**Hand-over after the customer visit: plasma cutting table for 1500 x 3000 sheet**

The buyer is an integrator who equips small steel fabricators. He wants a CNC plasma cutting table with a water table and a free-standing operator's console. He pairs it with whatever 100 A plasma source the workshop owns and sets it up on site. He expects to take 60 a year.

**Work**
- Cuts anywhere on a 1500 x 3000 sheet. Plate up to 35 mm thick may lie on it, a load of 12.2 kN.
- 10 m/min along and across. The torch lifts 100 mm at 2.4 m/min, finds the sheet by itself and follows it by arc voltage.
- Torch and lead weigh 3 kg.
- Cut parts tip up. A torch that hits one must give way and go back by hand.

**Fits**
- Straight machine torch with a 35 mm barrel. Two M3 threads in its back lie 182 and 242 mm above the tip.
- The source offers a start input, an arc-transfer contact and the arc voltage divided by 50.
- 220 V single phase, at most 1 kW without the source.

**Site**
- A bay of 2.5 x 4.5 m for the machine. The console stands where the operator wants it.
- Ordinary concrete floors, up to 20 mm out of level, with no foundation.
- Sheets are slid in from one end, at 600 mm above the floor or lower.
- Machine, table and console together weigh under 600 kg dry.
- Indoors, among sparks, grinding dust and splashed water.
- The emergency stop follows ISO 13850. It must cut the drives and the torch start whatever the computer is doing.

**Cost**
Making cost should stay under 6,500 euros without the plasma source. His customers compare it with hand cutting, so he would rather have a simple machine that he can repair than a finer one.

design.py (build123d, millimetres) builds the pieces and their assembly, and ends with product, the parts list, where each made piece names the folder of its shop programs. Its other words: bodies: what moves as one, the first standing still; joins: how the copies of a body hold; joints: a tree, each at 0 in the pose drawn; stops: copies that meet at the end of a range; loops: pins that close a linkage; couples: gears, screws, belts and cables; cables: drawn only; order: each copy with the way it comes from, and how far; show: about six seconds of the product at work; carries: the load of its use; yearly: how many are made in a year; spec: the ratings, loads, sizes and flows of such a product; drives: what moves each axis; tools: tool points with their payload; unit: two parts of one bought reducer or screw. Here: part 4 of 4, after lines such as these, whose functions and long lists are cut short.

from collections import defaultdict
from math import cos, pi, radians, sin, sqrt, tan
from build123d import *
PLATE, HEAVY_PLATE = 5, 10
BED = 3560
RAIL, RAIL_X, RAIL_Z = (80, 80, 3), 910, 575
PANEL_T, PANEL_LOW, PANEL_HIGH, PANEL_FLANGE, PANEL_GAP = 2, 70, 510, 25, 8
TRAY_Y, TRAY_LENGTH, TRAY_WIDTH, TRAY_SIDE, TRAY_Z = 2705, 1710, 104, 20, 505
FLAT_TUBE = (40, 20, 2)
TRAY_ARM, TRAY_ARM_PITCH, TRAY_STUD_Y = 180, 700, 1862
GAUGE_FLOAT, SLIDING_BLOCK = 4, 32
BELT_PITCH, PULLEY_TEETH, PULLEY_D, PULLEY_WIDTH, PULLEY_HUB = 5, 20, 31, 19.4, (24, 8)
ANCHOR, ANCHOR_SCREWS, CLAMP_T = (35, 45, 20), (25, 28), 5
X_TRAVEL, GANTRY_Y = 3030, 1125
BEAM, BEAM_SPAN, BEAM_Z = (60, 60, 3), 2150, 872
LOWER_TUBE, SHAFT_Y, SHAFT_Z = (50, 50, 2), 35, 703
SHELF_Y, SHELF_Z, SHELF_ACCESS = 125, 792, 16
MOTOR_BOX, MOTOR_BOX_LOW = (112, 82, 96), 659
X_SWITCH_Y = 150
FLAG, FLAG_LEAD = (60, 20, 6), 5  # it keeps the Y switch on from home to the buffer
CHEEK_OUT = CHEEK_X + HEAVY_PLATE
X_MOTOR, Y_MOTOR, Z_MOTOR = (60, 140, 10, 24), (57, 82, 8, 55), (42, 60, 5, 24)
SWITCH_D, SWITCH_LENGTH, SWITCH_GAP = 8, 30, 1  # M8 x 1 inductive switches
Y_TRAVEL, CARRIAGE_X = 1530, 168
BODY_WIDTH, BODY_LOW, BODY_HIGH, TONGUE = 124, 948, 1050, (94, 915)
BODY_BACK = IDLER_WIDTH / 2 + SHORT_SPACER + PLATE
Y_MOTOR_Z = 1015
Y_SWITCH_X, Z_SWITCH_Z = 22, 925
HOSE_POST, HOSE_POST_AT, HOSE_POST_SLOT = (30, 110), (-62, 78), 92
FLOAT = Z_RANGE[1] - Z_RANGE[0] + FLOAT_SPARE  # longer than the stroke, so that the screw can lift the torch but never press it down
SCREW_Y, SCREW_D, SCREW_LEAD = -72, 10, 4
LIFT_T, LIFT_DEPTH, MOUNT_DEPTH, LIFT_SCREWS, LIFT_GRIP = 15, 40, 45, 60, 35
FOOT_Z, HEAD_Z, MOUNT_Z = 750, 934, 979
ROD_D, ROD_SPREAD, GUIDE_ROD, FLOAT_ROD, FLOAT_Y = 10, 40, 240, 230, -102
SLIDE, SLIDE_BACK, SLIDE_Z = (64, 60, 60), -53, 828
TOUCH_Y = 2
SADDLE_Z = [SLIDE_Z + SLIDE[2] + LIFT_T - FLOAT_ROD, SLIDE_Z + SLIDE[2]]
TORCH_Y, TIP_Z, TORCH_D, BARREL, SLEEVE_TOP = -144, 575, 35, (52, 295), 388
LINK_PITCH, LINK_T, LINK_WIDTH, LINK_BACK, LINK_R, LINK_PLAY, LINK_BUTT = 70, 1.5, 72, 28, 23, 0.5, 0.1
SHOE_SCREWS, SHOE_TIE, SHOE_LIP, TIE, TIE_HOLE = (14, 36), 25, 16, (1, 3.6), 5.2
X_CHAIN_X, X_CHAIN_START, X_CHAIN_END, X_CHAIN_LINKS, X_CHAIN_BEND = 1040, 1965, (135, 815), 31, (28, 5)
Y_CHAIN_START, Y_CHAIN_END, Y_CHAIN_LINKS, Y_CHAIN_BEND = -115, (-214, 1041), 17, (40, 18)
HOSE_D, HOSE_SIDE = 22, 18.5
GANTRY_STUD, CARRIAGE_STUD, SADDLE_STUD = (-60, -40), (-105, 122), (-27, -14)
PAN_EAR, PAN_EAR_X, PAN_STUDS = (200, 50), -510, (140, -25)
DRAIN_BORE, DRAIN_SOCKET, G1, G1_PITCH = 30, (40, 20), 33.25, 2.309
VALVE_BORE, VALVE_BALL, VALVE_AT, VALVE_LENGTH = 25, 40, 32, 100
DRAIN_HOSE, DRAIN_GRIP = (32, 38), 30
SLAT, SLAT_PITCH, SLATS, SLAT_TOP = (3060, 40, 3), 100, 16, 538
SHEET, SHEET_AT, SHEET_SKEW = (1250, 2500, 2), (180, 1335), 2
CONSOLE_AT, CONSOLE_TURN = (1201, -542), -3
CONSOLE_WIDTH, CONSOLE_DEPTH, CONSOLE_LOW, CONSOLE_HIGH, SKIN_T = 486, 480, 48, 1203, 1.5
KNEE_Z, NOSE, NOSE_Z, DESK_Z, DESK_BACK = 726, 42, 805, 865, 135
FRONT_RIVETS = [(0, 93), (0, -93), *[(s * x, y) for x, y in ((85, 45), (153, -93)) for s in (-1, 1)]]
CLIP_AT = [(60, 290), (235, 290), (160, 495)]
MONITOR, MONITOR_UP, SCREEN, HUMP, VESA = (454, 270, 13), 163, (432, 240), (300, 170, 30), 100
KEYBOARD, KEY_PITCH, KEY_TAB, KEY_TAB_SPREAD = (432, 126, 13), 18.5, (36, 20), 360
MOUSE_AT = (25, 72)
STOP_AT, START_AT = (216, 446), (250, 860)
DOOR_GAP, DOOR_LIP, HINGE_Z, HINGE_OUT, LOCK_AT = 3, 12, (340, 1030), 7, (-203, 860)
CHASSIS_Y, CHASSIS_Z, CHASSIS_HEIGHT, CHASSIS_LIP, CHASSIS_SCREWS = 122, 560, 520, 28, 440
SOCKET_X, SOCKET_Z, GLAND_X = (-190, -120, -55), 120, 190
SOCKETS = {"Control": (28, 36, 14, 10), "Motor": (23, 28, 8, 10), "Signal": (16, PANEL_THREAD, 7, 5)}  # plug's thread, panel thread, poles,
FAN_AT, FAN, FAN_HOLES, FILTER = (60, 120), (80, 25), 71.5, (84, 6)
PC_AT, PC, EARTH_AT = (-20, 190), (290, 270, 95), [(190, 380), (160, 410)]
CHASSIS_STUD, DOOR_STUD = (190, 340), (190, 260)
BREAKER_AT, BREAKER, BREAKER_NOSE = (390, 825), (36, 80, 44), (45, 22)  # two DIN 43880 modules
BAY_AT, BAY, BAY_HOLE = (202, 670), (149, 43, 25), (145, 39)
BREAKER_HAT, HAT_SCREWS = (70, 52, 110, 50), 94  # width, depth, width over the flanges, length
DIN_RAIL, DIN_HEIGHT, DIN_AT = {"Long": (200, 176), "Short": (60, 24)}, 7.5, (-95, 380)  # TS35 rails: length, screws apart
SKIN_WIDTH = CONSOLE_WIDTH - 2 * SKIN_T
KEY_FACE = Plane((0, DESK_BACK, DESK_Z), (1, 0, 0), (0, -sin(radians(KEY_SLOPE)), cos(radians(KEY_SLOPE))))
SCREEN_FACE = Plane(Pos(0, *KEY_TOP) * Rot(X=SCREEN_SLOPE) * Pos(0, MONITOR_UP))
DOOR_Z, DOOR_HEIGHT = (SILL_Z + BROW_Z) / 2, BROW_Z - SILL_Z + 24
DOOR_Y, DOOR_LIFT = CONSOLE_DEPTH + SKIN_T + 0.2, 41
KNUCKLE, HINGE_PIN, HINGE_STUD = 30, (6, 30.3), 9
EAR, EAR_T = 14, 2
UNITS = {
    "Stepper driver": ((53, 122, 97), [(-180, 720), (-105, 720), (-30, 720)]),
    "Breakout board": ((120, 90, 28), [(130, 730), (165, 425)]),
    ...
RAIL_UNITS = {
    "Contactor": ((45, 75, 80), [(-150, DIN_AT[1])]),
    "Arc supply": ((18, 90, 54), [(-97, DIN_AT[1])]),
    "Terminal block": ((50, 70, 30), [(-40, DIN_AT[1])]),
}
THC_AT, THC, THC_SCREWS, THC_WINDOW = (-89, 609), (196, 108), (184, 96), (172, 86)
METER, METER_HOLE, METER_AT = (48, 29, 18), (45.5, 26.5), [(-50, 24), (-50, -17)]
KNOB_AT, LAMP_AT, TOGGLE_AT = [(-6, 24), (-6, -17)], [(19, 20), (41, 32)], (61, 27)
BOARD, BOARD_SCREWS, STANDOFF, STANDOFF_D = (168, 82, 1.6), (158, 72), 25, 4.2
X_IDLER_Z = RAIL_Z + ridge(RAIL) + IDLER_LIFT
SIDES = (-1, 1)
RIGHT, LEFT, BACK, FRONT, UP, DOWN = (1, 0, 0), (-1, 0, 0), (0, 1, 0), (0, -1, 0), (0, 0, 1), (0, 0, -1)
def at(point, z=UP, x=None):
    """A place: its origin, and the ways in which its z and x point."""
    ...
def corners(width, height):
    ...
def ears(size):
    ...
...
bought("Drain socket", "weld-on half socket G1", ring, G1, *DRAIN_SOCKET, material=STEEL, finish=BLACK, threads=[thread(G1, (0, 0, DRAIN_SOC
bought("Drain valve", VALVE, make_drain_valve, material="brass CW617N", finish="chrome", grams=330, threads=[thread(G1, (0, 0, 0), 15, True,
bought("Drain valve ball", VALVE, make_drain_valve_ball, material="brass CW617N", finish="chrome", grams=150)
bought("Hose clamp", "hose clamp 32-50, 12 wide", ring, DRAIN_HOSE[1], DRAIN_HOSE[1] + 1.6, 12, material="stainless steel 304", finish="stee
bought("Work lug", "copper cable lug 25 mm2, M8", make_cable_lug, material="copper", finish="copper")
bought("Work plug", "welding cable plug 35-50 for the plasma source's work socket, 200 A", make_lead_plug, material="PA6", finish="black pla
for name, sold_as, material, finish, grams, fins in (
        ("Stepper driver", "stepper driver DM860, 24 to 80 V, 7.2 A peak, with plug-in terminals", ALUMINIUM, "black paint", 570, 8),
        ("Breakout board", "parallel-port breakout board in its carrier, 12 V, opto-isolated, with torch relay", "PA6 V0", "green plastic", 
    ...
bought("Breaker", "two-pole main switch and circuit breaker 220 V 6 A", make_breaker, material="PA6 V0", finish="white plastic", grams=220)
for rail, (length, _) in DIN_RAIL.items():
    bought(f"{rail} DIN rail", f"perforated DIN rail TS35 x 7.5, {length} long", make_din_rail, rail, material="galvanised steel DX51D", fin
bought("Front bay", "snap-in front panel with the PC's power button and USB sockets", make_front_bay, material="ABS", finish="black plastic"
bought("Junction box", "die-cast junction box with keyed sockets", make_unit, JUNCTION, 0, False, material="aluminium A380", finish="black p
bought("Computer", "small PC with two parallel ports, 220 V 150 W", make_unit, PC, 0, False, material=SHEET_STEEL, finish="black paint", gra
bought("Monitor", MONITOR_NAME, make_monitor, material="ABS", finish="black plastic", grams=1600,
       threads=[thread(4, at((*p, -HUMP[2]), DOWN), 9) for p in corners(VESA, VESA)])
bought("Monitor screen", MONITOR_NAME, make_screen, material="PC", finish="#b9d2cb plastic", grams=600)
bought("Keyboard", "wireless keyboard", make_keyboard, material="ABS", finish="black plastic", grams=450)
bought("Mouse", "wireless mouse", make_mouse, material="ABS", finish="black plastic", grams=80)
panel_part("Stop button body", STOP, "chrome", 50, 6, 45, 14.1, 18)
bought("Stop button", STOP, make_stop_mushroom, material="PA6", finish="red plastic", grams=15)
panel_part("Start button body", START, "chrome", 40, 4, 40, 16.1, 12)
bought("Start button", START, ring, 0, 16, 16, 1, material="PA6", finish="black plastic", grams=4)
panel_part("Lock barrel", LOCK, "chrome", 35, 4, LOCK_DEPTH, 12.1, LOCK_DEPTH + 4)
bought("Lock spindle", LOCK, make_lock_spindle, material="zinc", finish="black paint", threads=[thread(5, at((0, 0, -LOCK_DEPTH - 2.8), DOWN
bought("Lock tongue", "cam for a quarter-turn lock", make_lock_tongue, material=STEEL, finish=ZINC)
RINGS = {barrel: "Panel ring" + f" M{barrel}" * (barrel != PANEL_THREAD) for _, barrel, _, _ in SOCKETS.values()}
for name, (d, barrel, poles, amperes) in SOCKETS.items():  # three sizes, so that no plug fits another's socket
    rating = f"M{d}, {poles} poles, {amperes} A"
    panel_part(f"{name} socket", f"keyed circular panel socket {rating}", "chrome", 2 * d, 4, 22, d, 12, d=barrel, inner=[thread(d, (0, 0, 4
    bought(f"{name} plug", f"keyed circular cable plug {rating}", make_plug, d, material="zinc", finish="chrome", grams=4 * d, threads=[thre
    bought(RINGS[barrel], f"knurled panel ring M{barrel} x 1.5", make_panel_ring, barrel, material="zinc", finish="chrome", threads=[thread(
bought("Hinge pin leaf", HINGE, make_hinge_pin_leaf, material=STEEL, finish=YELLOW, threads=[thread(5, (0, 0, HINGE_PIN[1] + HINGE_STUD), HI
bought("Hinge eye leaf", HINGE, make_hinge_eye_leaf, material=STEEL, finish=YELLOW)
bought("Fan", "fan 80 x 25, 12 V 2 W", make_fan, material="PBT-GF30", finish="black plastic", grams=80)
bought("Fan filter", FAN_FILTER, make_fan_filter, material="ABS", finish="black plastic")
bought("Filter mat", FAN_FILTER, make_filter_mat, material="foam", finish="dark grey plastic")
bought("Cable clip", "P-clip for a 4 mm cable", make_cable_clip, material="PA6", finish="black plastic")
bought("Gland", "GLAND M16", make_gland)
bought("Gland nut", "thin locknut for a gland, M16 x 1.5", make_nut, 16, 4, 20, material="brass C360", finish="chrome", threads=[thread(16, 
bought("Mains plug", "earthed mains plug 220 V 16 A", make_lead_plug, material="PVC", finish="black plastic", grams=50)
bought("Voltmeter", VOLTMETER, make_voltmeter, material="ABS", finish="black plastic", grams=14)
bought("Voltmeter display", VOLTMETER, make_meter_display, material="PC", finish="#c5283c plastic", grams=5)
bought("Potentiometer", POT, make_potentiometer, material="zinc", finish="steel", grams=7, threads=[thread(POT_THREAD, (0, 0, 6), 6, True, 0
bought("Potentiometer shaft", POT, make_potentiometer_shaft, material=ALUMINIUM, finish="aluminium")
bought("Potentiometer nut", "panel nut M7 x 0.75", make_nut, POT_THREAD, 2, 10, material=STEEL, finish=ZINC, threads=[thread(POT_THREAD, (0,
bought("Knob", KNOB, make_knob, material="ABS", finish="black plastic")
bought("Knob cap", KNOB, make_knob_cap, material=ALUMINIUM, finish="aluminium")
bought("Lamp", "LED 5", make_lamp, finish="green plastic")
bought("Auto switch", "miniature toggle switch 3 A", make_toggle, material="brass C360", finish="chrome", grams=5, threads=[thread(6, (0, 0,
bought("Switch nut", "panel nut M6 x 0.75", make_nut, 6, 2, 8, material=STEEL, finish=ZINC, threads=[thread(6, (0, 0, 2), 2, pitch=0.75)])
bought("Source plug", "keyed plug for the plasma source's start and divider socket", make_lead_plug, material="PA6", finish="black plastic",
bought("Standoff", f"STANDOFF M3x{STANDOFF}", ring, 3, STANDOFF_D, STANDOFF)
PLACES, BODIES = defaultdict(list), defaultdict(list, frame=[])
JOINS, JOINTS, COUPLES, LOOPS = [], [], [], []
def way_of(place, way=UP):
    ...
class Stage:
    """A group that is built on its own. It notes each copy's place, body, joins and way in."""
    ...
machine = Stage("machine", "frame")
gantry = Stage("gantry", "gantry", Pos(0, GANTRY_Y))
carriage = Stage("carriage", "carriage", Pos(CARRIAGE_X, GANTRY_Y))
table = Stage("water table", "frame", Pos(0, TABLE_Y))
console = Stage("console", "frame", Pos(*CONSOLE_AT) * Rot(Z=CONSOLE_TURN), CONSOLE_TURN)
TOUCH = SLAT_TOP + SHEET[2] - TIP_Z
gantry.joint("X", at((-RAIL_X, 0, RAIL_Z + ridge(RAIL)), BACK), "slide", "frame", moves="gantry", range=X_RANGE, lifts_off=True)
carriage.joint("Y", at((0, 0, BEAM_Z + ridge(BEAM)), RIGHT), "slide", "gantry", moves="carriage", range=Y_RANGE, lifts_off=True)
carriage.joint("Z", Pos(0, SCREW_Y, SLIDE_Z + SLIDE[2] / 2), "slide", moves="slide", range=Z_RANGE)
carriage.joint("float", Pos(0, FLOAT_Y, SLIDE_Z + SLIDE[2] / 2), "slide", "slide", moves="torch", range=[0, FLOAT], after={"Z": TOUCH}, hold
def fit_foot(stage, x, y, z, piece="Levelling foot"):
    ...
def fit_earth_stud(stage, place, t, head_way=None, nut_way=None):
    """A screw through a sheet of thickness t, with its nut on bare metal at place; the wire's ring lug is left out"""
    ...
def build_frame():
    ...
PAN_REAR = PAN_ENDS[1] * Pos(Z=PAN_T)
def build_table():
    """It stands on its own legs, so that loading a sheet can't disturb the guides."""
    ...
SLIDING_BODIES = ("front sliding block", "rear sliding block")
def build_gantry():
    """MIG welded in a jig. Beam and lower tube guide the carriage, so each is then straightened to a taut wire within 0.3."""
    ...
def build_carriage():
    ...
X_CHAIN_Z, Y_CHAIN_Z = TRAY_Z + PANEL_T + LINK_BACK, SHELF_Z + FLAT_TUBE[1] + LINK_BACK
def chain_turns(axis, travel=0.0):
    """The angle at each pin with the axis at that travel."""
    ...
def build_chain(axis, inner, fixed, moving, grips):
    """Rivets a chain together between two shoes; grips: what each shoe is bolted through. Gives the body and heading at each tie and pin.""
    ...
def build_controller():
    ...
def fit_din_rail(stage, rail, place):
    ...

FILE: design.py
def build_console():
    floor_top, half = CONSOLE_LOW + SKIN_T, CONSOLE_WIDTH / 2
    over_sill = [(0, 0, 170), (0, 500, 0)]
    behind_sill = [(0, -30, 0), *over_sill]
    skin = console.put("Console skin", Location())
    for place in THC_NUTS:
        console.put("Clinch nut M3", place, press=[skin])
    bridge = Location(SCREEN_FACE) * Pos(Z=-HUMP[2] - SKIN_T)
    console.put("Monitor bridge", bridge, way_of(bridge, DOWN), weld=[skin])
    tabs = [console.put("Tab", Location(KEY_FACE) * at((s * KEY_TAB_SPREAD / 2, 8, 0), FRONT), UP, weld=[skin]) for s in SIDES]
    floor = console.put("Console floor", Location(), BACK, weld=[skin])
    for x, y in CONSOLE_FOOT_AT:
        console.put("Weld nut", Pos(x, y, floor_top), weld=[floor])
    sides = [console.put(f"Console {hand} side", at((s * (half - SKIN_T / 2), 0, 0), RIGHT), (s, 0, 0), weld=[skin, floor]) for s, hand in zip(SIDES, ("left", "right"))]
    console.put("Tab", at((SKIN_T - half, DOOR_Y - LOCK_DEPTH + LOCK_PLAY, LOCK_AT[1]), BACK, UP), BACK, weld=sides[:1])
    hinges = [Pos(half + HINGE_OUT, DOOR_Y + HINGE_OUT, z) for z in HINGE_Z]
    for hinge in hinges:
        console.put("Hinge pin leaf", hinge, RIGHT, weld=sides[1:])
    for x, y in CONSOLE_FOOT_AT:
        fit_foot(console, x, y, CONSOLE_LOW, "Console foot")

    console.put("Front backing", FRONT_FACE * Pos(Z=-2 * SKIN_T), BACK, 500)
    console.screws("Rivet 3x3", FRONT_FACE, FRONT_RIVETS)
    fit_earth_stud(console, Pos(*EARTH_AT[0], floor_top), SKIN_T, nut_way=over_sill)
    fit_earth_stud(console, at((*EARTH_AT[1], CONSOLE_LOW), DOWN), SKIN_T, head_way=over_sill)
    console.put("Computer", Pos(*PC_AT, floor_top), over_sill)
    console.screws("Button screw M5x12", Pos(*PC_AT, floor_top + EAR_T), ears(PC), way=over_sill)
    console.screws("Lock nut M5", at((*PC_AT, CONSOLE_LOW), DOWN), ears(PC))
    for x, (name, (_, barrel, _, _)) in zip(SOCKET_X, SOCKETS.items()):
        socket = at((x, CONSOLE_DEPTH, SOCKET_Z), BACK)
        console.put(f"{name} socket", socket)
        console.put(RINGS[barrel], socket * at((0, 0, -SKIN_T), DOWN), behind_sill)
        console.put(f"{name} plug", socket * Pos(Z=4))
    gland = at((GLAND_X, CONSOLE_DEPTH, SOCKET_Z), BACK)
    console.put("Gland", gland)
    console.put("Gland nut", gland * at((0, 0, -SKIN_T), DOWN), behind_sill)
    fan = at((FAN_AT[0], CONSOLE_DEPTH, FAN_AT[1]), BACK)
    console.put("Fan", fan * at((0, 0, -SKIN_T), DOWN), behind_sill)
    console.unit(fan, {"Fan filter": None, "Filter mat": None})  # the fan blows filtered air in, so that the slots only let air out
    console.screws("Button screw M4x40", fan * Pos(Z=FILTER[1]), corners(FAN_HOLES, FAN_HOLES))
    console.screws("Lock nut M4", fan * at((0, 0, -SKIN_T - FAN[1]), DOWN), corners(FAN_HOLES, FAN_HOLES), way=behind_sill)

    rack = Stage("chassis", "frame", console.origin, CONSOLE_TURN)
    chassis = at((0, CHASSIS_Y, CHASSIS_Z), FRONT)
    plate = rack.put("Chassis", chassis)
    for place in CHASSIS_NUTS:
        rack.put("Clinch nut M4", chassis * place, travel=10, press=[plate])
    fit_earth_stud(rack, at((CHASSIS_STUD[0], CHASSIS_Y, CHASSIS_STUD[1]), BACK), PANEL_T)
    rail = fit_din_rail(rack, "Long", at((DIN_AT[0], CHASSIS_Y, DIN_AT[1]), BACK))
    for name, (_, [(x, z)]) in RAIL_UNITS.items():
        rack.put(name, at((x, CHASSIS_Y + DIN_HEIGHT, z), BACK, LEFT), snap=[rail])
    for name, (size, places) in UNITS.items():
        for x, z in places:
            rack.put(name, place := at((x, CHASSIS_Y, z), BACK, LEFT))
            rack.screws("Button screw M4x8", place * Pos(Z=EAR_T), ears(size))
    console.take(rack, (0, 420, 0))
    for place in CHASSIS_SEATS:
        console.put("Button screw M4x8", chassis * place * Pos(Z=SKIN_T))
    for (y, z), eye in zip(CLIP_AT, (DOWN, DOWN, BACK)):
        console.put("Cable clip", at((SKIN_T - half, y, z), RIGHT, eye), [(3, 0, 0), (0, 450, 0)])
        console.put("Rivet 3x3", at((-half, y, z), LEFT))
    switch = Stage("main switch", "frame", console.origin, CONSOLE_TURN)
    back = at((SKIN_T - half + BREAKER_HAT[1] + PANEL_T, *BREAKER_AT), LEFT, FRONT)
    bracket = switch.put("Breaker bracket", back)
    for place in HAT_NUTS:
        switch.put("Clinch nut M4", back * place, press=[bracket])
    rail = fit_din_rail(switch, "Short", back * Pos(Z=PANEL_T))
    switch.put("Breaker", back * Pos(Z=PANEL_T + DIN_HEIGHT), travel=60, snap=[rail])
    console.take(switch, (70, 0, 0), (0, 200, 0))
    console.screws("Button screw M4x8", at((-half, *BREAKER_AT), LEFT), [(s * HAT_SCREWS / 2, 0) for s in SIDES])
    console.put("Front bay", at((-half, *BAY_AT), LEFT, FRONT), snap=sides[:1])
    build_controller()
    console.unit(Location(SCREEN_FACE), {"Monitor": None, "Monitor screen": None}, travel=60)
    console.screws("Button screw M4x8", bridge * at((0, 0, 0), DOWN), corners(VESA, VESA))
    stop = Pos(*STOP_AT, CONSOLE_HIGH)
    console.bring(button := [console.copy("Stop button body", stop), console.copy("Stop button", stop * Pos(Z=-8), "stop button")], stop, travel=60)
    console.put("Panel ring", stop * at((0, 0, -SKIN_T), DOWN), travel=55)
    console.joint("stop button", stop, "slide", range=[-4, 0], holds_by=button)
    start = at((half, *START_AT), RIGHT)
    console.bring(button := [console.copy("Start button body", start), console.copy("Start button", start * Pos(Z=-4), "start button")], start, travel=60)
    console.put("Panel ring", start * at((0, 0, -SKIN_T), DOWN), travel=50)
    console.joint("start button", start, "slide", range=[-4, 0], holds_by=button)

    leaf = Stage("door", "door", console.origin, CONSOLE_TURN)
    door = leaf.put("Console door", at((0, DOOR_Y, DOOR_Z), FRONT), BACK)
    for hinge in hinges:
        leaf.put("Hinge eye leaf", hinge, BACK, weld=[door])
    fit_earth_stud(leaf, at((DOOR_STUD[0], DOOR_Y - SKIN_T, DOOR_STUD[1]), FRONT), SKIN_T)
    lock = at((LOCK_AT[0], DOOR_Y, LOCK_AT[1]), BACK, LEFT)
    latch = leaf.unit(lock, {"Lock barrel": None, "Lock spindle": "door lock"})
    leaf.put("Panel ring", lock * at((0, 0, -SKIN_T), DOWN))
    leaf.put("Lock tongue", lock * Pos(Z=-LOCK_DEPTH - 0.1), FRONT, body="door lock")
    leaf.put("Button screw M5x12", lock * at((0, 0, -LOCK_DEPTH - 3.1), DOWN), body="door lock")
    console.joint("door", hinges[0] * at((0, 0, 0), DOWN), range=[0, 269], after={"door lock": 90})
    leaf.joint("door lock", lock, range=[0, 90], holds_by=latch)
    console.take(leaf, (0, 0, DOOR_LIFT), (0, 100, 0))
    for hinge in hinges:
        console.put("Lock nut M5", hinge * Pos(Z=HINGE_PIN[1]), travel=20)
    machine.take(console, (0, 0, 100))
    machine.put("Keyboard", console.origin * Location(KEY_FACE) * Pos(0, 8 + KEYBOARD[1] / 2), rests=[skin, *tabs])
    machine.put("Mouse", console.origin * Pos(*MOUSE_AT, DESK_Z) * Rot(Z=150), rests=[skin])


build_frame()
SLAT_COPIES = build_table()
build_gantry()
build_carriage()
X_WAY = build_chain("X", "Inner chain link", "frame", "gantry", (PANEL_T, PLATE))
Y_WAY = build_chain("Y", "Tight inner chain link", "gantry", "carriage", (FLAT_TUBE[2], PLATE))
build_console()
machine.put("Steel sheet", Pos(*SHEET_AT, SLAT_TOP) * Rot(Z=SHEET_SKEW), FRONT, 2700,
            rests=[slat for slat, x in zip(SLAT_COPIES, SLAT_X) if abs(x - SHEET_AT[0]) < SHEET[0] / 2])


# ---------------------------------------------------------------- Cables

CABLES = []
HOSE, EARTH = "#a9adb1 plastic", "green plastic"  # the hoses are corrugated and are drawn smooth


def cable(d, *points, finish="black rubber"):
    """Where a point gives no direction, the cable runs from the point before it toward the next."""
    spots = [Vector(p[1]) for p in points]
    ways = [Vector(p[2]) if p[2] else spots[min(k + 1, len(spots) - 1)] - spots[max(k - 1, 0)] for k, p in enumerate(points)]
    CABLES.append({"d": d, "finish": finish, "through": [[p[0], p[1], list(way.normalized())] for p, way in zip(points, ways)]})


def through(way, side, out=0):
    """Points through a drag chain, on the line of its pins."""
    return [[body, list((pin * Pos(0, side, -out)).position), way_of(pin, RIGHT)] for body, pin in way]


def floor_plug(piece, x, y, way):
    """A plug that lies on the floor and points that way; gives the point where its lead leaves."""
    machine.put(piece, at((x, y, 18), way), UP)
    return machine.point(x, y, 18, tuple(-Vector(way)))


def wire_machine():
    f, g, c = machine.point, gantry.point, carriage.point
    plugs = [console.point(x, CONSOLE_DEPTH + 49, SOCKET_Z, BACK) for x in SOCKET_X]

    def to_gantry(side, d):
        x = X_CHAIN_X - side
        return [f(x - side, 1450, d / 2 + 1, BACK), f(x, 1690, 280, (0, 0.1, 1)), f(x, 1840, X_CHAIN_Z, BACK), *through(X_WAY, side), g(x, 66, X_CHAIN_END[1], FRONT)]

    cable(HOSE_D, floor_plug("Torch plug", 1250, 420, FRONT), f(1190, 900, 12), *to_gantry(-HOSE_SIDE, HOSE_D),
          g(1100, -40, 785, (0.1, -1, -0.3)), g(1012, -125, 772, LEFT), g(926, -40, 790, (0, 1, 0.3)), g(920, 35, 818, (-0.15, 1, 0.3)), g(830, 112, 830, LEFT),
          g(600, SHELF_Y - 11.5, 824, LEFT), g(50, SHELF_Y - 11.5, 824, LEFT), *through(Y_WAY, HOSE_SIDE),
          c(HOSE_POST_AT[0] + 8, HOSE_POST_AT[1] + 13, 1105, (0.6, -0.1, 1)), c(28, -26, 1232, (0.25, -1, 0)),
          c(22, TORCH_Y + 15, 1130, (-0.3, -0.35, -1), "torch"), c(0, TORCH_Y, TIP_Z + SLEEVE_TOP + 65, DOWN, "torch"), c(0, TORCH_Y, TIP_Z + SLEEVE_TOP, DOWN, "torch"), finish=HOSE)
    box_top = BODY_HIGH + PLATE + JUNCTION[2]
    cable(HOSE_D, plugs[0], f(1030, 300, 12, BACK), *to_gantry(HOSE_SIDE, HOSE_D),
          g(1078, -50, 816, (0, -1, -0.2)), g(1011, -117, 800, LEFT), g(944, -50, 801, BACK), g(944, 50, 820, (-0.1, 1, 0.2)), g(850, 137, 826, LEFT),
          g(600, SHELF_Y + 11.5, 824, LEFT), g(50, SHELF_Y + 11.5, 824, LEFT), *through(Y_WAY, -HOSE_SIDE),
          c(45, 142, 1060, RIGHT), c(130, 68, 1100, (0, -1, 0.7)), c(70, 0, 1152, (-1, -0.25, 0.05)), c(0, -10, box_top, DOWN), finish=HOSE)
    socket = (CHEEK_OUT + MOTOR_BOX[2] + X_MOTOR[1] - MOTOR_CAP / 2, SHAFT_Y, SHAFT_Z + X_MOTOR[0] / 2 + 5)
    cable(8, plugs[1], f(1075, 300, 5, BACK), *to_gantry(0, 8), g(1046, 35, 786, (0.4, -0.1, -1)), g(1082, 35, 764, (1, 0, -0.1)), g(*socket, DOWN))
    cable(6, plugs[2], f(1170, 160, 4, BACK), f(1260, 235, 4, RIGHT), [*floor_plug("Source plug", 1350, 330, BACK)[:2], BACK])
    cable(3, g(RAIL_X - ANCHOR[0] / 2 - SWITCH_GAP - SWITCH_LENGTH, X_SWITCH_Y, X_IDLER_Z, LEFT), g(845, 165, 670), g(880, 172, 725), g(1000, 110, 755), g(1095, 60, 758),
          g(socket[0], SHAFT_Y + 6, socket[2], DOWN))
    z = box_top - JUNCTION[2] / 2
    cable(5, c(0, 15, z, BACK), c(0, 80, z + 2, BACK), c(0, BODY_BACK + Y_MOTOR[1] - MOTOR_CAP / 2, Y_MOTOR_Z + Y_MOTOR[0] / 2 + 5, DOWN))
    cable(5, c(32, -25, z, RIGHT), c(55, -48, z - 4, FRONT), c(Z_MOTOR[0] / 2 + 5, SCREW_Y, MOUNT_Z + LIFT_T + Z_MOTOR[1] - MOTOR_CAP / 2, LEFT))
    cable(3, c(0, -35, z, FRONT), c(0, -60, z + 28, UP), c(0, -81, z + 52, FRONT), c(0, -102, z + 28, DOWN, "torch"),
          c(0, FLOAT_Y + TOUCH_Y, SADDLE_Z[1] + SWITCH_GAP + SWITCH_LENGTH, DOWN, "torch"))
    cable(3, c(-32, -25, z, LEFT), c(-46, -42, z - 2), c(-46, -56, 1045, DOWN), c(-42, -30, 1010), c(-25, -20, 968), c(-6, -8, 940, (0.3, 0, -1)),
          c(0, SLIDE_BACK + SWITCH_GAP + SWITCH_LENGTH, Z_SWITCH_Z, FRONT))
    cable(3, c(32, 5, z, RIGHT), c(48, 28, z - 4), c(46, 45, 1020, DOWN), c(30, 52, BEAM_Z, DOWN),
          c(Y_SWITCH_X, SHAFT_Y, SHAFT_Z + LOWER_TUBE[1] / 2 + FLAG[2] + SWITCH_GAP + SWITCH_LENGTH, DOWN))

    def behind_pan(spot, out, way, drop=0):
        return table.point(*(PAN_REAR * Pos(spot[0], spot[1] - drop, out)).position, way)

    # The work lead, 25 mm2, and the drain hose leave behind the pan, where the torch doesn't reach.
    cable(11, behind_pan(WORK_STUD, 6.5, DOWN, CABLE_LUG[2]), f(720, 3240, 6.5, RIGHT), f(1080, 3200, 6.5), f(1260, 2900, 6.5, FRONT), f(1290, 1000, 6.5, FRONT),
          [*floor_plug("Work plug", 1330, 620, FRONT)[:2], FRONT])
    tail = DRAIN_SOCKET[1] + VALVE_LENGTH
    cable(DRAIN_HOSE[1], behind_pan(DRAIN_AT, tail - DRAIN_GRIP, BACK), behind_pan(DRAIN_AT, tail, BACK), f(-PAN_EAR_X, BED - 65, 365, DOWN),
          f(640, BED - 110, 20, RIGHT), f(1100, BED - 150, 20, RIGHT))
    machine.put("Hose clamp", table.origin * PAN_REAR * Pos(*DRAIN_AT, tail - DRAIN_GRIP + 5), [(0, 75, 0), (0, 0, 150)])

    # Earth: from the console to the stud under the tray, and from there to the table, the left side, and through both chains to the torch holder.
    stud = f(X_CHAIN_X, TRAY_STUD_Y, TRAY_Z - 13, UP)
    cable(4, console.point(*EARTH_AT[1], CONSOLE_LOW - 13, BACK), f(1330, 130, 12), f(1130, 420, 3, BACK), f(1150, 1500, 3, BACK), f(X_CHAIN_X, TRAY_STUD_Y, 250, UP), stud, finish=EARTH)
    cable(4, behind_pan(PAN_STUD, 12, DOWN), f(460, 3150, 3, FRONT), f(560, 2300, 3), f(960, 1990, 3, (1, -1, 0)), f(X_CHAIN_X - 6, TRAY_STUD_Y, 250, UP), stud, finish=EARTH)
    x, y, z = (PLACES["Skirt"][1] * SKIRT_STUD * Pos(Z=13)).position
    cable(4, f(x, y, z, RIGHT), f(x + 150, y - 20, 3, RIGHT), f(0, 2150, 3, (1, -0.4, 0)), f(940, 1900, 3, RIGHT), f(X_CHAIN_X, TRAY_STUD_Y + 6, 250, UP), stud, finish=EARTH)
    on_gantry = (X_CHAIN_X + GANTRY_STUD[0], X_CHAIN_END[0] + GANTRY_STUD[1], X_CHAIN_END[1] - LINK_BACK + 10)
    on_carriage = (*CARRIAGE_STUD, Y_CHAIN_END[1] - LINK_BACK + 10)
    cable(4, [*stud[:2], FRONT], f(X_CHAIN_X, TRAY_STUD_Y - 35, TRAY_Z + 4, UP), f(X_CHAIN_X, TRAY_STUD_Y, X_CHAIN_Z - 9, BACK), *through(X_WAY, 0, 9),
          g(1034, 45, 836), g(1005, 22, 842, LEFT), g(980, 60, 832), g(*on_gantry, DOWN), finish=EARTH)
    cable(4, g(*on_gantry, UP), g(940, 118, 852), g(850, SHELF_Y, 850, LEFT), g(600, SHELF_Y, 832, LEFT), g(50, SHELF_Y, 832, LEFT), *through(Y_WAY, 0),
          c(*on_carriage, (1, 0, -1)), finish=EARTH)
    cable(3, c(*on_carriage, FRONT), c(-88, 0, 1024, FRONT), c(-72, -70, 1030), c(-50, -105, 985, None, "torch"),
          c(SADDLE_STUD[0], FLOAT_Y + SADDLE_STUD[1], SADDLE_Z[1] + LIFT_T + 2, DOWN, "torch"), finish=EARTH)

    for x in (50, 600):
        machine.tie("Tube cable tie", gantry.origin * at((x, SHELF_Y, SHELF_Z), RIGHT), "Chain tube-1", body="gantry")
    for k, body in enumerate(("frame", "gantry", "gantry", "carriage"), 1):
        for s in SIDES:
            machine.tie("Shoe cable tie", PLACES["Chain shoe"][k - 1] * at((SHOE_TIE, 0, 0), (s, 0, 0), (0, s, 0)), f"Chain shoe-{k}", body=body)
    machine.tie("Post cable tie", carriage.origin * Pos(*HOSE_POST_AT, Y_CHAIN_END[1] - LINK_BACK + HOSE_POST_SLOT), "Hose post-1", body="carriage")


# Where the panel parts' wires meet the board, and where its terminals stand, seen from the front.
BOARD_PADS = {"J4": METER_AT[0], "J5": METER_AT[1], "RV1": KNOB_AT[0], "RV2": KNOB_AT[1], "D3": LAMP_AT[0], "D4": LAMP_AT[1], "SW1": TOGGLE_AT}
BOARD_TERMINALS = {"J1": (-65, -35), "J2": (-47, -35), "J3": (59, -35)}
WIRE_PITCH = 3.7


def wire_console():
    p = console.point

    def terminal(name, row, x=0, copy=0):
        """A terminal on a unit's upper (1) or lower (-1) strip."""
        (_, height, depth), places = (UNITS | RAIL_UNITS)[name]
        return places[copy][0] + x, CHASSIS_Y + depth + DIN_HEIGHT * (name in RAIL_UNITS), places[copy][1] + row * (height / 2 - 8)

    def link(d, a, b, out=30, finish="black rubber"):
        cable(d, p(*a, BACK), p((a[0] + b[0]) / 2, max(a[1], b[1]) + out, (a[2] + b[2]) / 2), p(*b, FRONT), finish=finish)

    def lead(d, a, *rest, finish="black rubber"):
        cable(d, p(*a, BACK), *[p(*point) for point in rest], finish=finish)

    sill, earth = CONSOLE_DEPTH - 22, (*EARTH_AT[0], CONSOLE_LOW + 16, DOWN)
    line, load = [(BREAKER[2] / 2 - SKIN_WIDTH / 2, BREAKER_AT[0], BREAKER_AT[1] + s * BREAKER[1] / 2, UP) for s in SIDES]
    cable(8, floor_plug("Mains plug", 1480, 380, BACK), p(GLAND_X + 20, CONSOLE_DEPTH + 220, 12), p(GLAND_X, CONSOLE_DEPTH + 30, SOCKET_Z, FRONT),
          p(GLAND_X, sill, SOCKET_Z, FRONT), p(165, 410, 190, (-0.6, 0, 1)), p(-60, 420, 320), p(*line[:2], 620, UP), p(*line))
    cable(6, p(*load), p(-170, 380, 915, RIGHT), p(-90, 350, 800, (0.3, 0, -1)), p(60, 310, 480, (0.2, -0.4, -1)), p(*terminal("Mains filter", 1), FRONT))
    cable(3, p(GLAND_X, CONSOLE_DEPTH - 6, SOCKET_Z - 2, FRONT), p(*earth), finish=EARTH)
    lead(3, terminal("Terminal block", -1, 15), (60, 300, 280), earth, finish=EARTH)
    lead(3, (CHASSIS_STUD[0], CHASSIS_Y + 13, CHASSIS_STUD[1]), (200, 290, 250), earth, finish=EARTH)
    cable(3, p(DOOR_STUD[0], DOOR_Y - 15, DOOR_STUD[1], FRONT, "door"), p(215, 400, 300, FRONT), p(215, 335, 220, DOWN), p(*earth), finish=EARTH)
    link(6, terminal("Mains filter", -1), terminal("Terminal block", -1, 5), 45)
    link(6, terminal("Terminal block", -1, -15), terminal("Contactor", -1))
    link(6, terminal("Contactor", 1, -8), terminal("Motor supply", -1, -80))
    link(6, terminal("Terminal block", 1, 12), terminal("Logic supply", -1, -30), 50)
    pc_back = PC_AT[1] + PC[1] / 2
    lead(6, terminal("Terminal block", -1, -5), (0, 300, 230), (40, 375, 150, DOWN), (60, pc_back, 100, FRONT))
    lead(7, terminal("Breakout board", -1, 45), (190, 280, 560, DOWN), (130, 380, 190, DOWN), (100, pc_back, 120, FRONT))
    lead(7, terminal("Breakout board", -1, -30, 1), (125, 300, 300), (110, 395, 170, DOWN), (90, pc_back, 90, FRONT))
    link(5, terminal("Terminal block", -1, -20), terminal("Arc supply", -1), 20)
    lead(5, (-120, pc_back, 120), (-165, 360, 200, UP), (-215, 300, 480, UP), (-205, 285, 610, UP), (BAY[2] / 2 - CONSOLE_WIDTH / 2, BAY_AT[0] + 55, BAY_AT[1] - BAY_HOLE[1] / 2 + 0.2, UP))
    screen = [(*SCREEN_FACE.from_local_coords((x, -HUMP[1] / 2, -HUMP[2] / 2 - 2)), tuple(SCREEN_FACE.y_dir)) for x in (30, 60)]
    lead(6, terminal("Terminal block", 1, -5), (20, 260, 560, UP), (30, 275, 860, UP), screen[0])
    lead(6, (20, pc_back, 120), (30, 375, 190, UP), (60, 290, 850, UP), screen[1])
    for k, socket in enumerate((SOCKET_X[1], SOCKET_X[0] - 5, SOCKET_X[0] + 5)):
        link(5, terminal("Motor supply", 1, 60 * k - 70), terminal("Stepper driver", -1, -12, k), finish="red plastic")
        link(4, terminal("Breakout board", 1, 20 - 30 * k), terminal("Stepper driver", 1, 0, k), 70 - 15 * k, "blue plastic")
        lead(6, terminal("Stepper driver", -1, 10, k), (socket, 330, 450, DOWN), (socket, 385, 220), (socket, sill, SOCKET_Z + 3, BACK))
    for k, socket in enumerate(SOCKET_X):
        lead(4, terminal("Breakout board", -1, 10 * k - 50), (40, 290, 560), (socket + 20, 380, 200), (socket, sill, SOCKET_Z - 5, BACK), finish="grey plastic")
    link(3, terminal("Logic supply", 1, 20), terminal("Breakout board", -1, 20), 40, "red plastic")
    link(3, terminal("Logic supply", -1, 20), terminal("Breakout board", 1, 0, 1), 25, "red plastic")
    for x, colour in ((0, "red"), (6, "black")):
        lead(2, terminal("Logic supply", -1, 30 + x), (150 + x, 260, 430), (FAN_AT[0] + x, CONSOLE_DEPTH - 14, FAN_AT[1] + FAN[0] / 2, DOWN), finish=f"{colour} plastic")
    for start, x in ((terminal("Logic supply", 1, 35), 4), (terminal("Contactor", 1, 10), -4)):
        lead(3, start, (190 + x, 330, 760), (STOP_AT[0] + x, STOP_AT[1], CONSOLE_HIGH - 45, UP), finish="red plastic")
    for row, y in ((1, 4), (-1, -4)):  # the start button bridges the contactor's holding contact
        lead(3, terminal("Contactor", row, 14), (100, 345 + y, 700), (CONSOLE_WIDTH / 2 - 40, START_AT[0] + y, START_AT[1], RIGHT), finish="red plastic")
    lead(4, terminal("Breakout board", 1, 45), (195, 320, 860), (STOP_AT[0], STOP_AT[1] - 6, CONSOLE_HIGH - 45, UP), finish="grey plastic")
    link(3, terminal("Contactor", 1, 2), terminal("Logic supply", -1, 10), 45)
    # The torch's start line runs from the relay through the contactor's second auxiliary contact.
    link(3, terminal("Breakout board", -1, -20), terminal("Contactor", 1, -15), 60, "grey plastic")
    lead(3, terminal("Contactor", -1, -15), (-100, 380, 220), (SOCKET_X[2] - 5, sill, SOCKET_Z, BACK), finish="grey plastic")
    board_back = STANDOFF - SKIN_T + BOARD[2]
    taps = {name: (THC_AT[0] + x, board_back, THC_AT[1] + y, FRONT) for name, (x, y) in BOARD_TERMINALS.items()}
    wall = CLIP_EYE[1] - SKIN_WIDTH / 2
    lead(4, terminal("Arc supply", 1), (-190, 235, 440, LEFT), (wall, CLIP_AT[2][0] + CLIP_EYE[0], CLIP_AT[2][1], UP), (-213, 160, 635, UP), (-213, 160, 800, UP), (-205, CHASSIS_Y, 842, FRONT),
         (taps["J1"][0], 70, 660, DOWN), taps["J1"], finish="grey plastic")
    lead(4, terminal("Breakout board", 1, -45, 1), (50, 200, 560, UP), (50, 185, 800, UP), (50, CHASSIS_Y, 842, FRONT), (taps["J3"][0], 70, 660, DOWN), taps["J3"], finish="grey plastic")
    cable(4, p(SOCKET_X[2], sill, SOCKET_Z + 4, FRONT), p(-110, 360, 190), *[p(wall, y, z - CLIP_EYE[0], FRONT) for y, z in CLIP_AT[1::-1]], p(-215, 25, 340, UP),
          p(taps["J2"][0], 70, 500, UP), p(*taps["J2"]), finish="grey plastic")
    for name, (x, y) in BOARD_PADS.items():
        depth, wires = {"J": (METER[2] - SKIN_T, 3), "R": (10, 3), "D": (5, 2), "S": (14, 2)}[name[0]]
        for k in range(wires):
            ends = ((2.54, depth), (WIRE_PITCH, STANDOFF - SKIN_T))
            cable(1, *[p(THC_AT[0] + x + (k - (wires - 1) / 2) * pitch, d, THC_AT[1] + y, BACK) for pitch, d in ends], finish="red plastic")


wire_machine()
wire_console()



REST = {**chain_turns("X"), **chain_turns("Y")}


def pose(x, y, z, seconds):
    links = {name: turn - REST[name] for axis, travel in (("X", x), ("Y", y)) for name, turn in list(chain_turns(axis, travel).items())[:-1]}
    return {"move": {"X": x, "Y": y, "Z": z, "float": max(TOUCH - z, 0), **links}, "seconds": seconds, "steady": True}


def show(start=-480, length=1560, width=900, clear=40, rapid=12, cut=120):
    oval = [(start + length / 2 * (1 - cos(2 * pi * k / cut)), -width / 2 * sin(2 * pi * k / cut)) for k in range(1, cut + 1)]
    return [
        *[pose(start * k / rapid, 0, clear * k / rapid, 0.05) for k in range(1, rapid + 1)],
        *[pose(start, 0, TOUCH + height, seconds) for height, seconds in ((0, 0.5), (-3, 0.15), (0, 0.1), (3.8, 0.2), (1.5, 0.15))],
        *[pose(x, y, TOUCH + 1.5, 0.035) for x, y in oval],
        pose(start, 0, clear, 0.4),
        *[pose(start * k / rapid, 0, clear * k / rapid, 0.05) for k in range(rapid - 1, -1, -1)],
    ]

def copies(name):
    piece = SHAPES[name]()
    return [place * piece for place in PLACES[name]]


if __name__ == "__main__":
    assembly = Compound(children=[
        *copies("Rail"),  # Rail
        *copies("Rail cap"),  # Rail cap
        *copies("Post"),  # Post
        *copies("Post sole"),  # Post sole
        *copies("Skirt"),  # Skirt
        *copies("End panel"),  # End panel
        *copies("Panel backing"),  # Panel backing
        *copies("Lug"),  # Lug
        *copies("Tray arm"),  # Tray arm
        *copies("Tray gusset"),  # Tray gusset
        *copies("Chain tray"),  # Chain tray
        *copies("Belt anchor"),  # Belt anchor
        *copies("Belt clamp"),  # Belt clamp
        *copies("Beam"),  # Beam
        *copies("Beam cap"),  # Beam cap
        *copies("Lower tube"),  # Lower tube
        *copies("Chain tube"),  # Chain tube
        *copies("End plate"),  # End plate
        *copies("Roller block"),  # Roller block
        *copies("Carriage roller block"),  # Carriage roller block
        *copies("Sliding block"),  # Sliding block
        *copies("Block pad"),  # Block pad
        *copies("Block liner"),  # Block liner
        *copies("Long spacer"),  # Long spacer
        *copies("Short spacer"),  # Short spacer
        *copies("Motor bracket"),  # Motor bracket
        *copies("Cross shaft"),  # Cross shaft
        *copies("Gantry chain bracket"),  # Gantry chain bracket
        *copies("Home flag"),  # Home flag
        *copies("Carriage body"),  # Carriage body
        *copies("Carriage lid"),  # Carriage lid
        *copies("Bearing bridge"),  # Bearing bridge
        *copies("Spine"),  # Spine
        *copies("Carriage arm"),  # Carriage arm
        *copies("Carriage chain bracket"),  # Carriage chain bracket
        *copies("Hose post"),  # Hose post
        *copies("Bearing block"),  # Bearing block
        *copies("Motor block"),  # Motor block
        *copies("Slide"),  # Slide
        *copies("Saddle"),  # Saddle
        *copies("Torch trough"),  # Torch trough
        *copies("Torch key"),  # Torch key
        *copies("Outer chain link"),  # Outer chain link
        *copies("Inner chain link"),  # Inner chain link
        *copies("Tight inner chain link"),  # Tight inner chain link
        *copies("Chain shoe"),  # Chain shoe
        *copies("Bearer"),  # Bearer
        *copies("Table tie"),  # Table tie
        *copies("Table leg"),  # Table leg
        *copies("Leg sole"),  # Leg sole
        *copies("Water pan"),  # Water pan
        *copies("Pan end"),  # Pan end
        *copies("Drain end"),  # Drain end
        *copies("Slat comb"),  # Slat comb
        *copies("Slat"),  # Slat
        *copies("Console left side"),  # Console left side
        *copies("Console right side"),  # Console right side
        *copies("Console skin"),  # Console skin
        *copies("Front backing"),  # Front backing
        *copies("Console floor"),  # Console floor
        *copies("Console door"),  # Console door
        *copies("Tab"),  # Tab
        *copies("Monitor bridge"),  # Monitor bridge
        *copies("Chassis"),  # Chassis
        *copies("Breaker bracket"),  # Breaker bracket
        *copies("Controller plate"),  # Controller plate
        *copies("Controller board"),  # Controller board
        *copies("Cap screw M3x6"),  # Cap screw M3x6
        *copies("Cap screw M3x10"),  # Cap screw M3x10
        *copies("Cap screw M3x16"),  # Cap screw M3x16
        *copies("Cap screw M4x10"),  # Cap screw M4x10
        *copies("Cap screw M4x12"),  # Cap screw M4x12
        *copies("Cap screw M4x40"),  # Cap screw M4x40
        *copies("Cap screw M5x10"),  # Cap screw M5x10
        *copies("Cap screw M5x25"),  # Cap screw M5x25
        *copies("Cap screw M6x12"),  # Cap screw M6x12
        *copies("Cap screw M6x30"),  # Cap screw M6x30
        *copies("Button screw M3x8"),  # Button screw M3x8
        *copies("Button screw M4x8"),  # Button screw M4x8
        *copies("Button screw M4x40"),  # Button screw M4x40
        *copies("Button screw M5x12"),  # Button screw M5x12
        *copies("Button screw M5x16"),  # Button screw M5x16
        *copies("Button screw M8x20"),  # Button screw M8x20
        *copies("Trough screw with thread lock"),  # Trough screw with thread lock
        *copies("Box screw with thread lock"),  # Box screw with thread lock
        *copies("Shoulder screw with thread lock"),  # Shoulder screw with thread lock
        *copies("Bolt M6x50"),  # Bolt M6x50
        *copies("Bolt M10x45"),  # Bolt M10x45
        *copies("Bolt M10x50"),  # Bolt M10x50
        *copies("Nut M6"),  # Nut M6
        *copies("Nut M8"),  # Nut M8
        *copies("Nut M10"),  # Nut M10
        *copies("Lock nut M4"),  # Lock nut M4
        *copies("Lock nut M5"),  # Lock nut M5
        *copies("Clinch nut M3"),  # Clinch nut M3
        *copies("Clinch nut M4"),  # Clinch nut M4
        *copies("Washer M8"),  # Washer M8
        *copies("Axle stud"),  # Axle stud
        *copies("Rivet 3x3"),  # Rivet 3x3
        *copies("Rivet 3x4"),  # Rivet 3x4
        *copies("Chain pin"),  # Chain pin
        *copies("Set screw M3"),  # Set screw M3
        *copies("Set screw"),  # Set screw
        *copies("Set screw M5"),  # Set screw M5
        *copies("Foot nut"),  # Foot nut
        *copies("Weld nut"),  # Weld nut
        *copies("Levelling foot"),  # Levelling foot
        *copies("Console foot"),  # Console foot
        *copies("Roller inner ring"),  # Roller inner ring
        *copies("Roller outer ring"),  # Roller outer ring
        *copies("Large roller inner ring"),  # Large roller inner ring
        *copies("Large roller outer ring"),  # Large roller outer ring
        *copies("Screw bearing inner ring"),  # Screw bearing inner ring
        *copies("Screw bearing outer ring"),  # Screw bearing outer ring
        *copies("X belt"),  # X belt
        *copies("X belt loop"),  # X belt loop
        *copies("X pulley"),  # X pulley
        *copies("Y belt"),  # Y belt
        *copies("Y belt loop"),  # Y belt loop
        *copies("Y pulley"),  # Y pulley
        *copies("X buffer"),  # X buffer
        *copies("Y buffer"),  # Y buffer
        *copies("Idler hub"),  # Idler hub
        *copies("Idler wheel"),  # Idler wheel
        *copies("Flange bearing housing"),  # Flange bearing housing
        *copies("Flange bearing insert"),  # Flange bearing insert
        *copies("Outboard bearing housing"),  # Outboard bearing housing
        *copies("Outboard bearing insert"),  # Outboard bearing insert
        *copies("X coupling"),  # X coupling
        *copies("Z coupling"),  # Z coupling
        *copies("X motor front"),  # X motor front
        *copies("X motor stator"),  # X motor stator
        *copies("X motor rear"),  # X motor rear
        *copies("X motor rotor"),  # X motor rotor
        *copies("Y motor front"),  # Y motor front
        *copies("Y motor stator"),  # Y motor stator
        *copies("Y motor rear"),  # Y motor rear
        *copies("Y motor rotor"),  # Y motor rotor
        *copies("Z motor front"),  # Z motor front
        *copies("Z motor stator"),  # Z motor stator
        *copies("Z motor rear"),  # Z motor rear
        *copies("Z motor rotor"),  # Z motor rotor
        *copies("Home switch"),  # Home switch
        *copies("Touch switch"),  # Touch switch
        *copies("Sensor nut"),  # Sensor nut
        *copies("Guide rod"),  # Guide rod
        *copies("Float rod"),  # Float rod
        *copies("Lead screw"),  # Lead screw
        *copies("Lead nut"),  # Lead nut
        *copies("Bush"),  # Bush
        *copies("Stop collar"),  # Stop collar
        *copies("Torch barrel"),  # Torch barrel
        *copies("Torch sleeve"),  # Torch sleeve
        *copies("Electrode"),  # Electrode
        *copies("Swirl ring"),  # Swirl ring
        *copies("Nozzle"),  # Nozzle
        *copies("Retaining cup"),  # Retaining cup
        *copies("Torch shield"),  # Torch shield
        *copies("Torch strap"),  # Torch strap
        *copies("Tube cable tie"),  # Tube cable tie
        *copies("Shoe cable tie"),  # Shoe cable tie
        *copies("Post cable tie"),  # Post cable tie
        *copies("Torch plug"),  # Torch plug
        *copies("Steel sheet"),  # Steel sheet
        *copies("Drain socket"),  # Drain socket
        *copies("Drain valve"),  # Drain valve
        *copies("Drain valve ball"),  # Drain valve ball
        *copies("Hose clamp"),  # Hose clamp
        *copies("Work lug"),  # Work lug
        *copies("Work plug"),  # Work plug
        *copies("Stepper driver"),  # Stepper driver
        *copies("Breakout board"),  # Breakout board
        *copies("Motor supply"),  # Motor supply
        *copies("Logic supply"),  # Logic supply
        *copies("Arc supply"),  # Arc supply
        *copies("Contactor"),  # Contactor
        *copies("Terminal block"),  # Terminal block
        *copies("Mains filter"),  # Mains filter
        *copies("Breaker"),  # Breaker
        *copies("Long DIN rail"),  # Long DIN rail
        *copies("Short DIN rail"),  # Short DIN rail
        *copies("Front bay"),  # Front bay
        *copies("Junction box"),  # Junction box
        *copies("Computer"),  # Computer
        *copies("Monitor"),  # Monitor
        *copies("Monitor screen"),  # Monitor screen
        *copies("Keyboard"),  # Keyboard
        *copies("Mouse"),  # Mouse
        *copies("Stop button body"),  # Stop button body
        *copies("Stop button"),  # Stop button
        *copies("Start button body"),  # Start button body
        *copies("Start button"),  # Start button
        *copies("Lock barrel"),  # Lock barrel
        *copies("Lock spindle"),  # Lock spindle
        *copies("Lock tongue"),  # Lock tongue
        *copies("Control socket"),  # Control socket
        *copies("Control plug"),  # Control plug
        *copies("Panel ring M36"),  # Panel ring M36
        *copies("Motor socket"),  # Motor socket
        *copies("Motor plug"),  # Motor plug
        *copies("Panel ring M28"),  # Panel ring M28
        *copies("Signal socket"),  # Signal socket
        *copies("Signal plug"),  # Signal plug
        *copies("Panel ring"),  # Panel ring
        *copies("Hinge pin leaf"),  # Hinge pin leaf
        *copies("Hinge eye leaf"),  # Hinge eye leaf
        *copies("Fan"),  # Fan
        *copies("Fan filter"),  # Fan filter
        *copies("Filter mat"),  # Filter mat
        *copies("Cable clip"),  # Cable clip
        *copies("Gland"),  # Gland
        *copies("Gland nut"),  # Gland nut
        *copies("Mains plug"),  # Mains plug
        *copies("Voltmeter"),  # Voltmeter
        *copies("Voltmeter display"),  # Voltmeter display
        *copies("Potentiometer"),  # Potentiometer
        *copies("Potentiometer shaft"),  # Potentiometer shaft
        *copies("Potentiometer nut"),  # Potentiometer nut
        *copies("Knob"),  # Knob
        *copies("Knob cap"),  # Knob cap
        *copies("Lamp"),  # Lamp
        *copies("Auto switch"),  # Auto switch
        *copies("Switch nut"),  # Switch nut
        *copies("Source plug"),  # Source plug
        *copies("Standoff"),  # Standoff
    ])

BELT_RATIO = 360 / (PULLEY_TEETH * BELT_PITCH)  # degrees a millimetre
product = {
    "name": "CNC plasma cutting table 1500 x 3000, three-axis gantry robot with console",
    "yearly": 60,
    "pieces": PIECES,
    "bodies": dict(BODIES),
    "joins": JOINS,
    "joints": JOINTS,
    "loops": LOOPS,
    "stops": [
        {"joint": "float", "at": 0, "between": ["Saddle-1", "Slide-1"]},
        {"joint": "float", "at": FLOAT, "between": ["Stop collar-1", "Slide-1"]},
        *[{"joint": name, "at": s * GAUGE_FLOAT, "between": [f"Shoulder screw with thread lock-{2 * k}", f"Block pad-{k}"]}
          for k, name in enumerate(SLIDING_BODIES, 1) for s in SIDES],
    ],
    "couples": [
        # Each pulley rolls along its open belt, which is fast at both ends.
        *[{"follows": "cross shaft", "drive": "X", "ratio": BELT_RATIO, "between": [f"X pulley-{k}", f"X belt-{k}"], "belt": f"X belt loop-{k}"} for k in (1, 2)],
        {"follows": "Y rotor", "drive": "Y", "ratio": -BELT_RATIO, "between": ["Y pulley-1", "Y belt-1"], "belt": "Y belt loop-1"},
        {"follows": "lead screw", "drive": "Z", "ratio": -360 / SCREW_LEAD, "between": ["Lead screw-1", "Lead nut-1"], "unit": True},
        *COUPLES,
    ],
    "drives": [
        {"joint": "X", "by": ["X motor stator-1", "X motor rotor-1"], "rated": 140, "peak": 250, "speed": 167},
        {"joint": "Y", "by": ["Y motor stator-1", "Y motor rotor-1"], "rated": 70, "peak": 125, "speed": 167},
        {"joint": "Z", "by": ["Z motor stator-1", "Z motor rotor-1"], "rated": 150, "peak": 300, "speed": 40},
    ],
    "tools": [{"on": "Torch shield-1", "at": [CARRIAGE_X, GANTRY_Y + TORCH_Y, TIP_Z], "payload_kg": 3}],
    # 220 V, 4.5 A: cord, breaker, filter and terminal block feed the PC, the monitor, the logic and arc supplies and the contactor.
    # 48 V, 10 A: the motor supply, behind the contactor, feeds the three drivers of 7.2 A peak.
    # 12 V, 3 A: the logic supply feeds both breakout boards, the switches, the fan and the contactor's coil.
    # 12 V, 1.25 A, floating: the arc supply feeds the height controller alone.
    # X motor, 5 A: driver 1, the motor socket, the black lead through the X chain; the X home switch shares that lead.
    # Y motor, 3 A, and Z motor, 2 A: drivers 2 and 3, the control socket, the control hose through both chains, the junction box.
    # Y and Z home switches and touch switch: junction box, control hose, control socket.
    # Inputs: three homes, touch and stop on the first breakout board and port; up, down and arc OK, from optocouplers, on the second.
    # Torch start, divided arc voltage and the source's arc-transfer contact: the signal socket and the source plug.
    # Cutting current, 100 A: torch lead, arc, sheet, bare slats and combs, pan, work lug, work lead.
    # Stop button: one contact drops the contactor, which cuts the drives and opens the torch's start line, whatever the PC does;
    # the other opens the stop input. The contactor holds itself, and comes back only by the start button. There are no brakes or encoders.
    # Earth: one stud in the console's floor, with wires to chassis and door; a second one outside, for frame, table, gantry, carriage and torch holder.
    # A lead of several cores is drawn as one cable
    "cables": CABLES,
    "order": machine.steps,  # each welded group is powder coated, threads and earth seats masked, before anything is screwed to it
    "show": show(),
    "carries": [{"on": SLAT_COPIES, "newtons": 12200}],  # a sheet of 1500 x 3000 x 35
    "spec": {"grams": 520000, "volts": 220, "watts": 1000, "mates": [["Motor block-1", "NEMA 17"], ["Motor bracket-1", "NEMA 23"], ["Carriage body-1", "NEMA 23"]]},
}
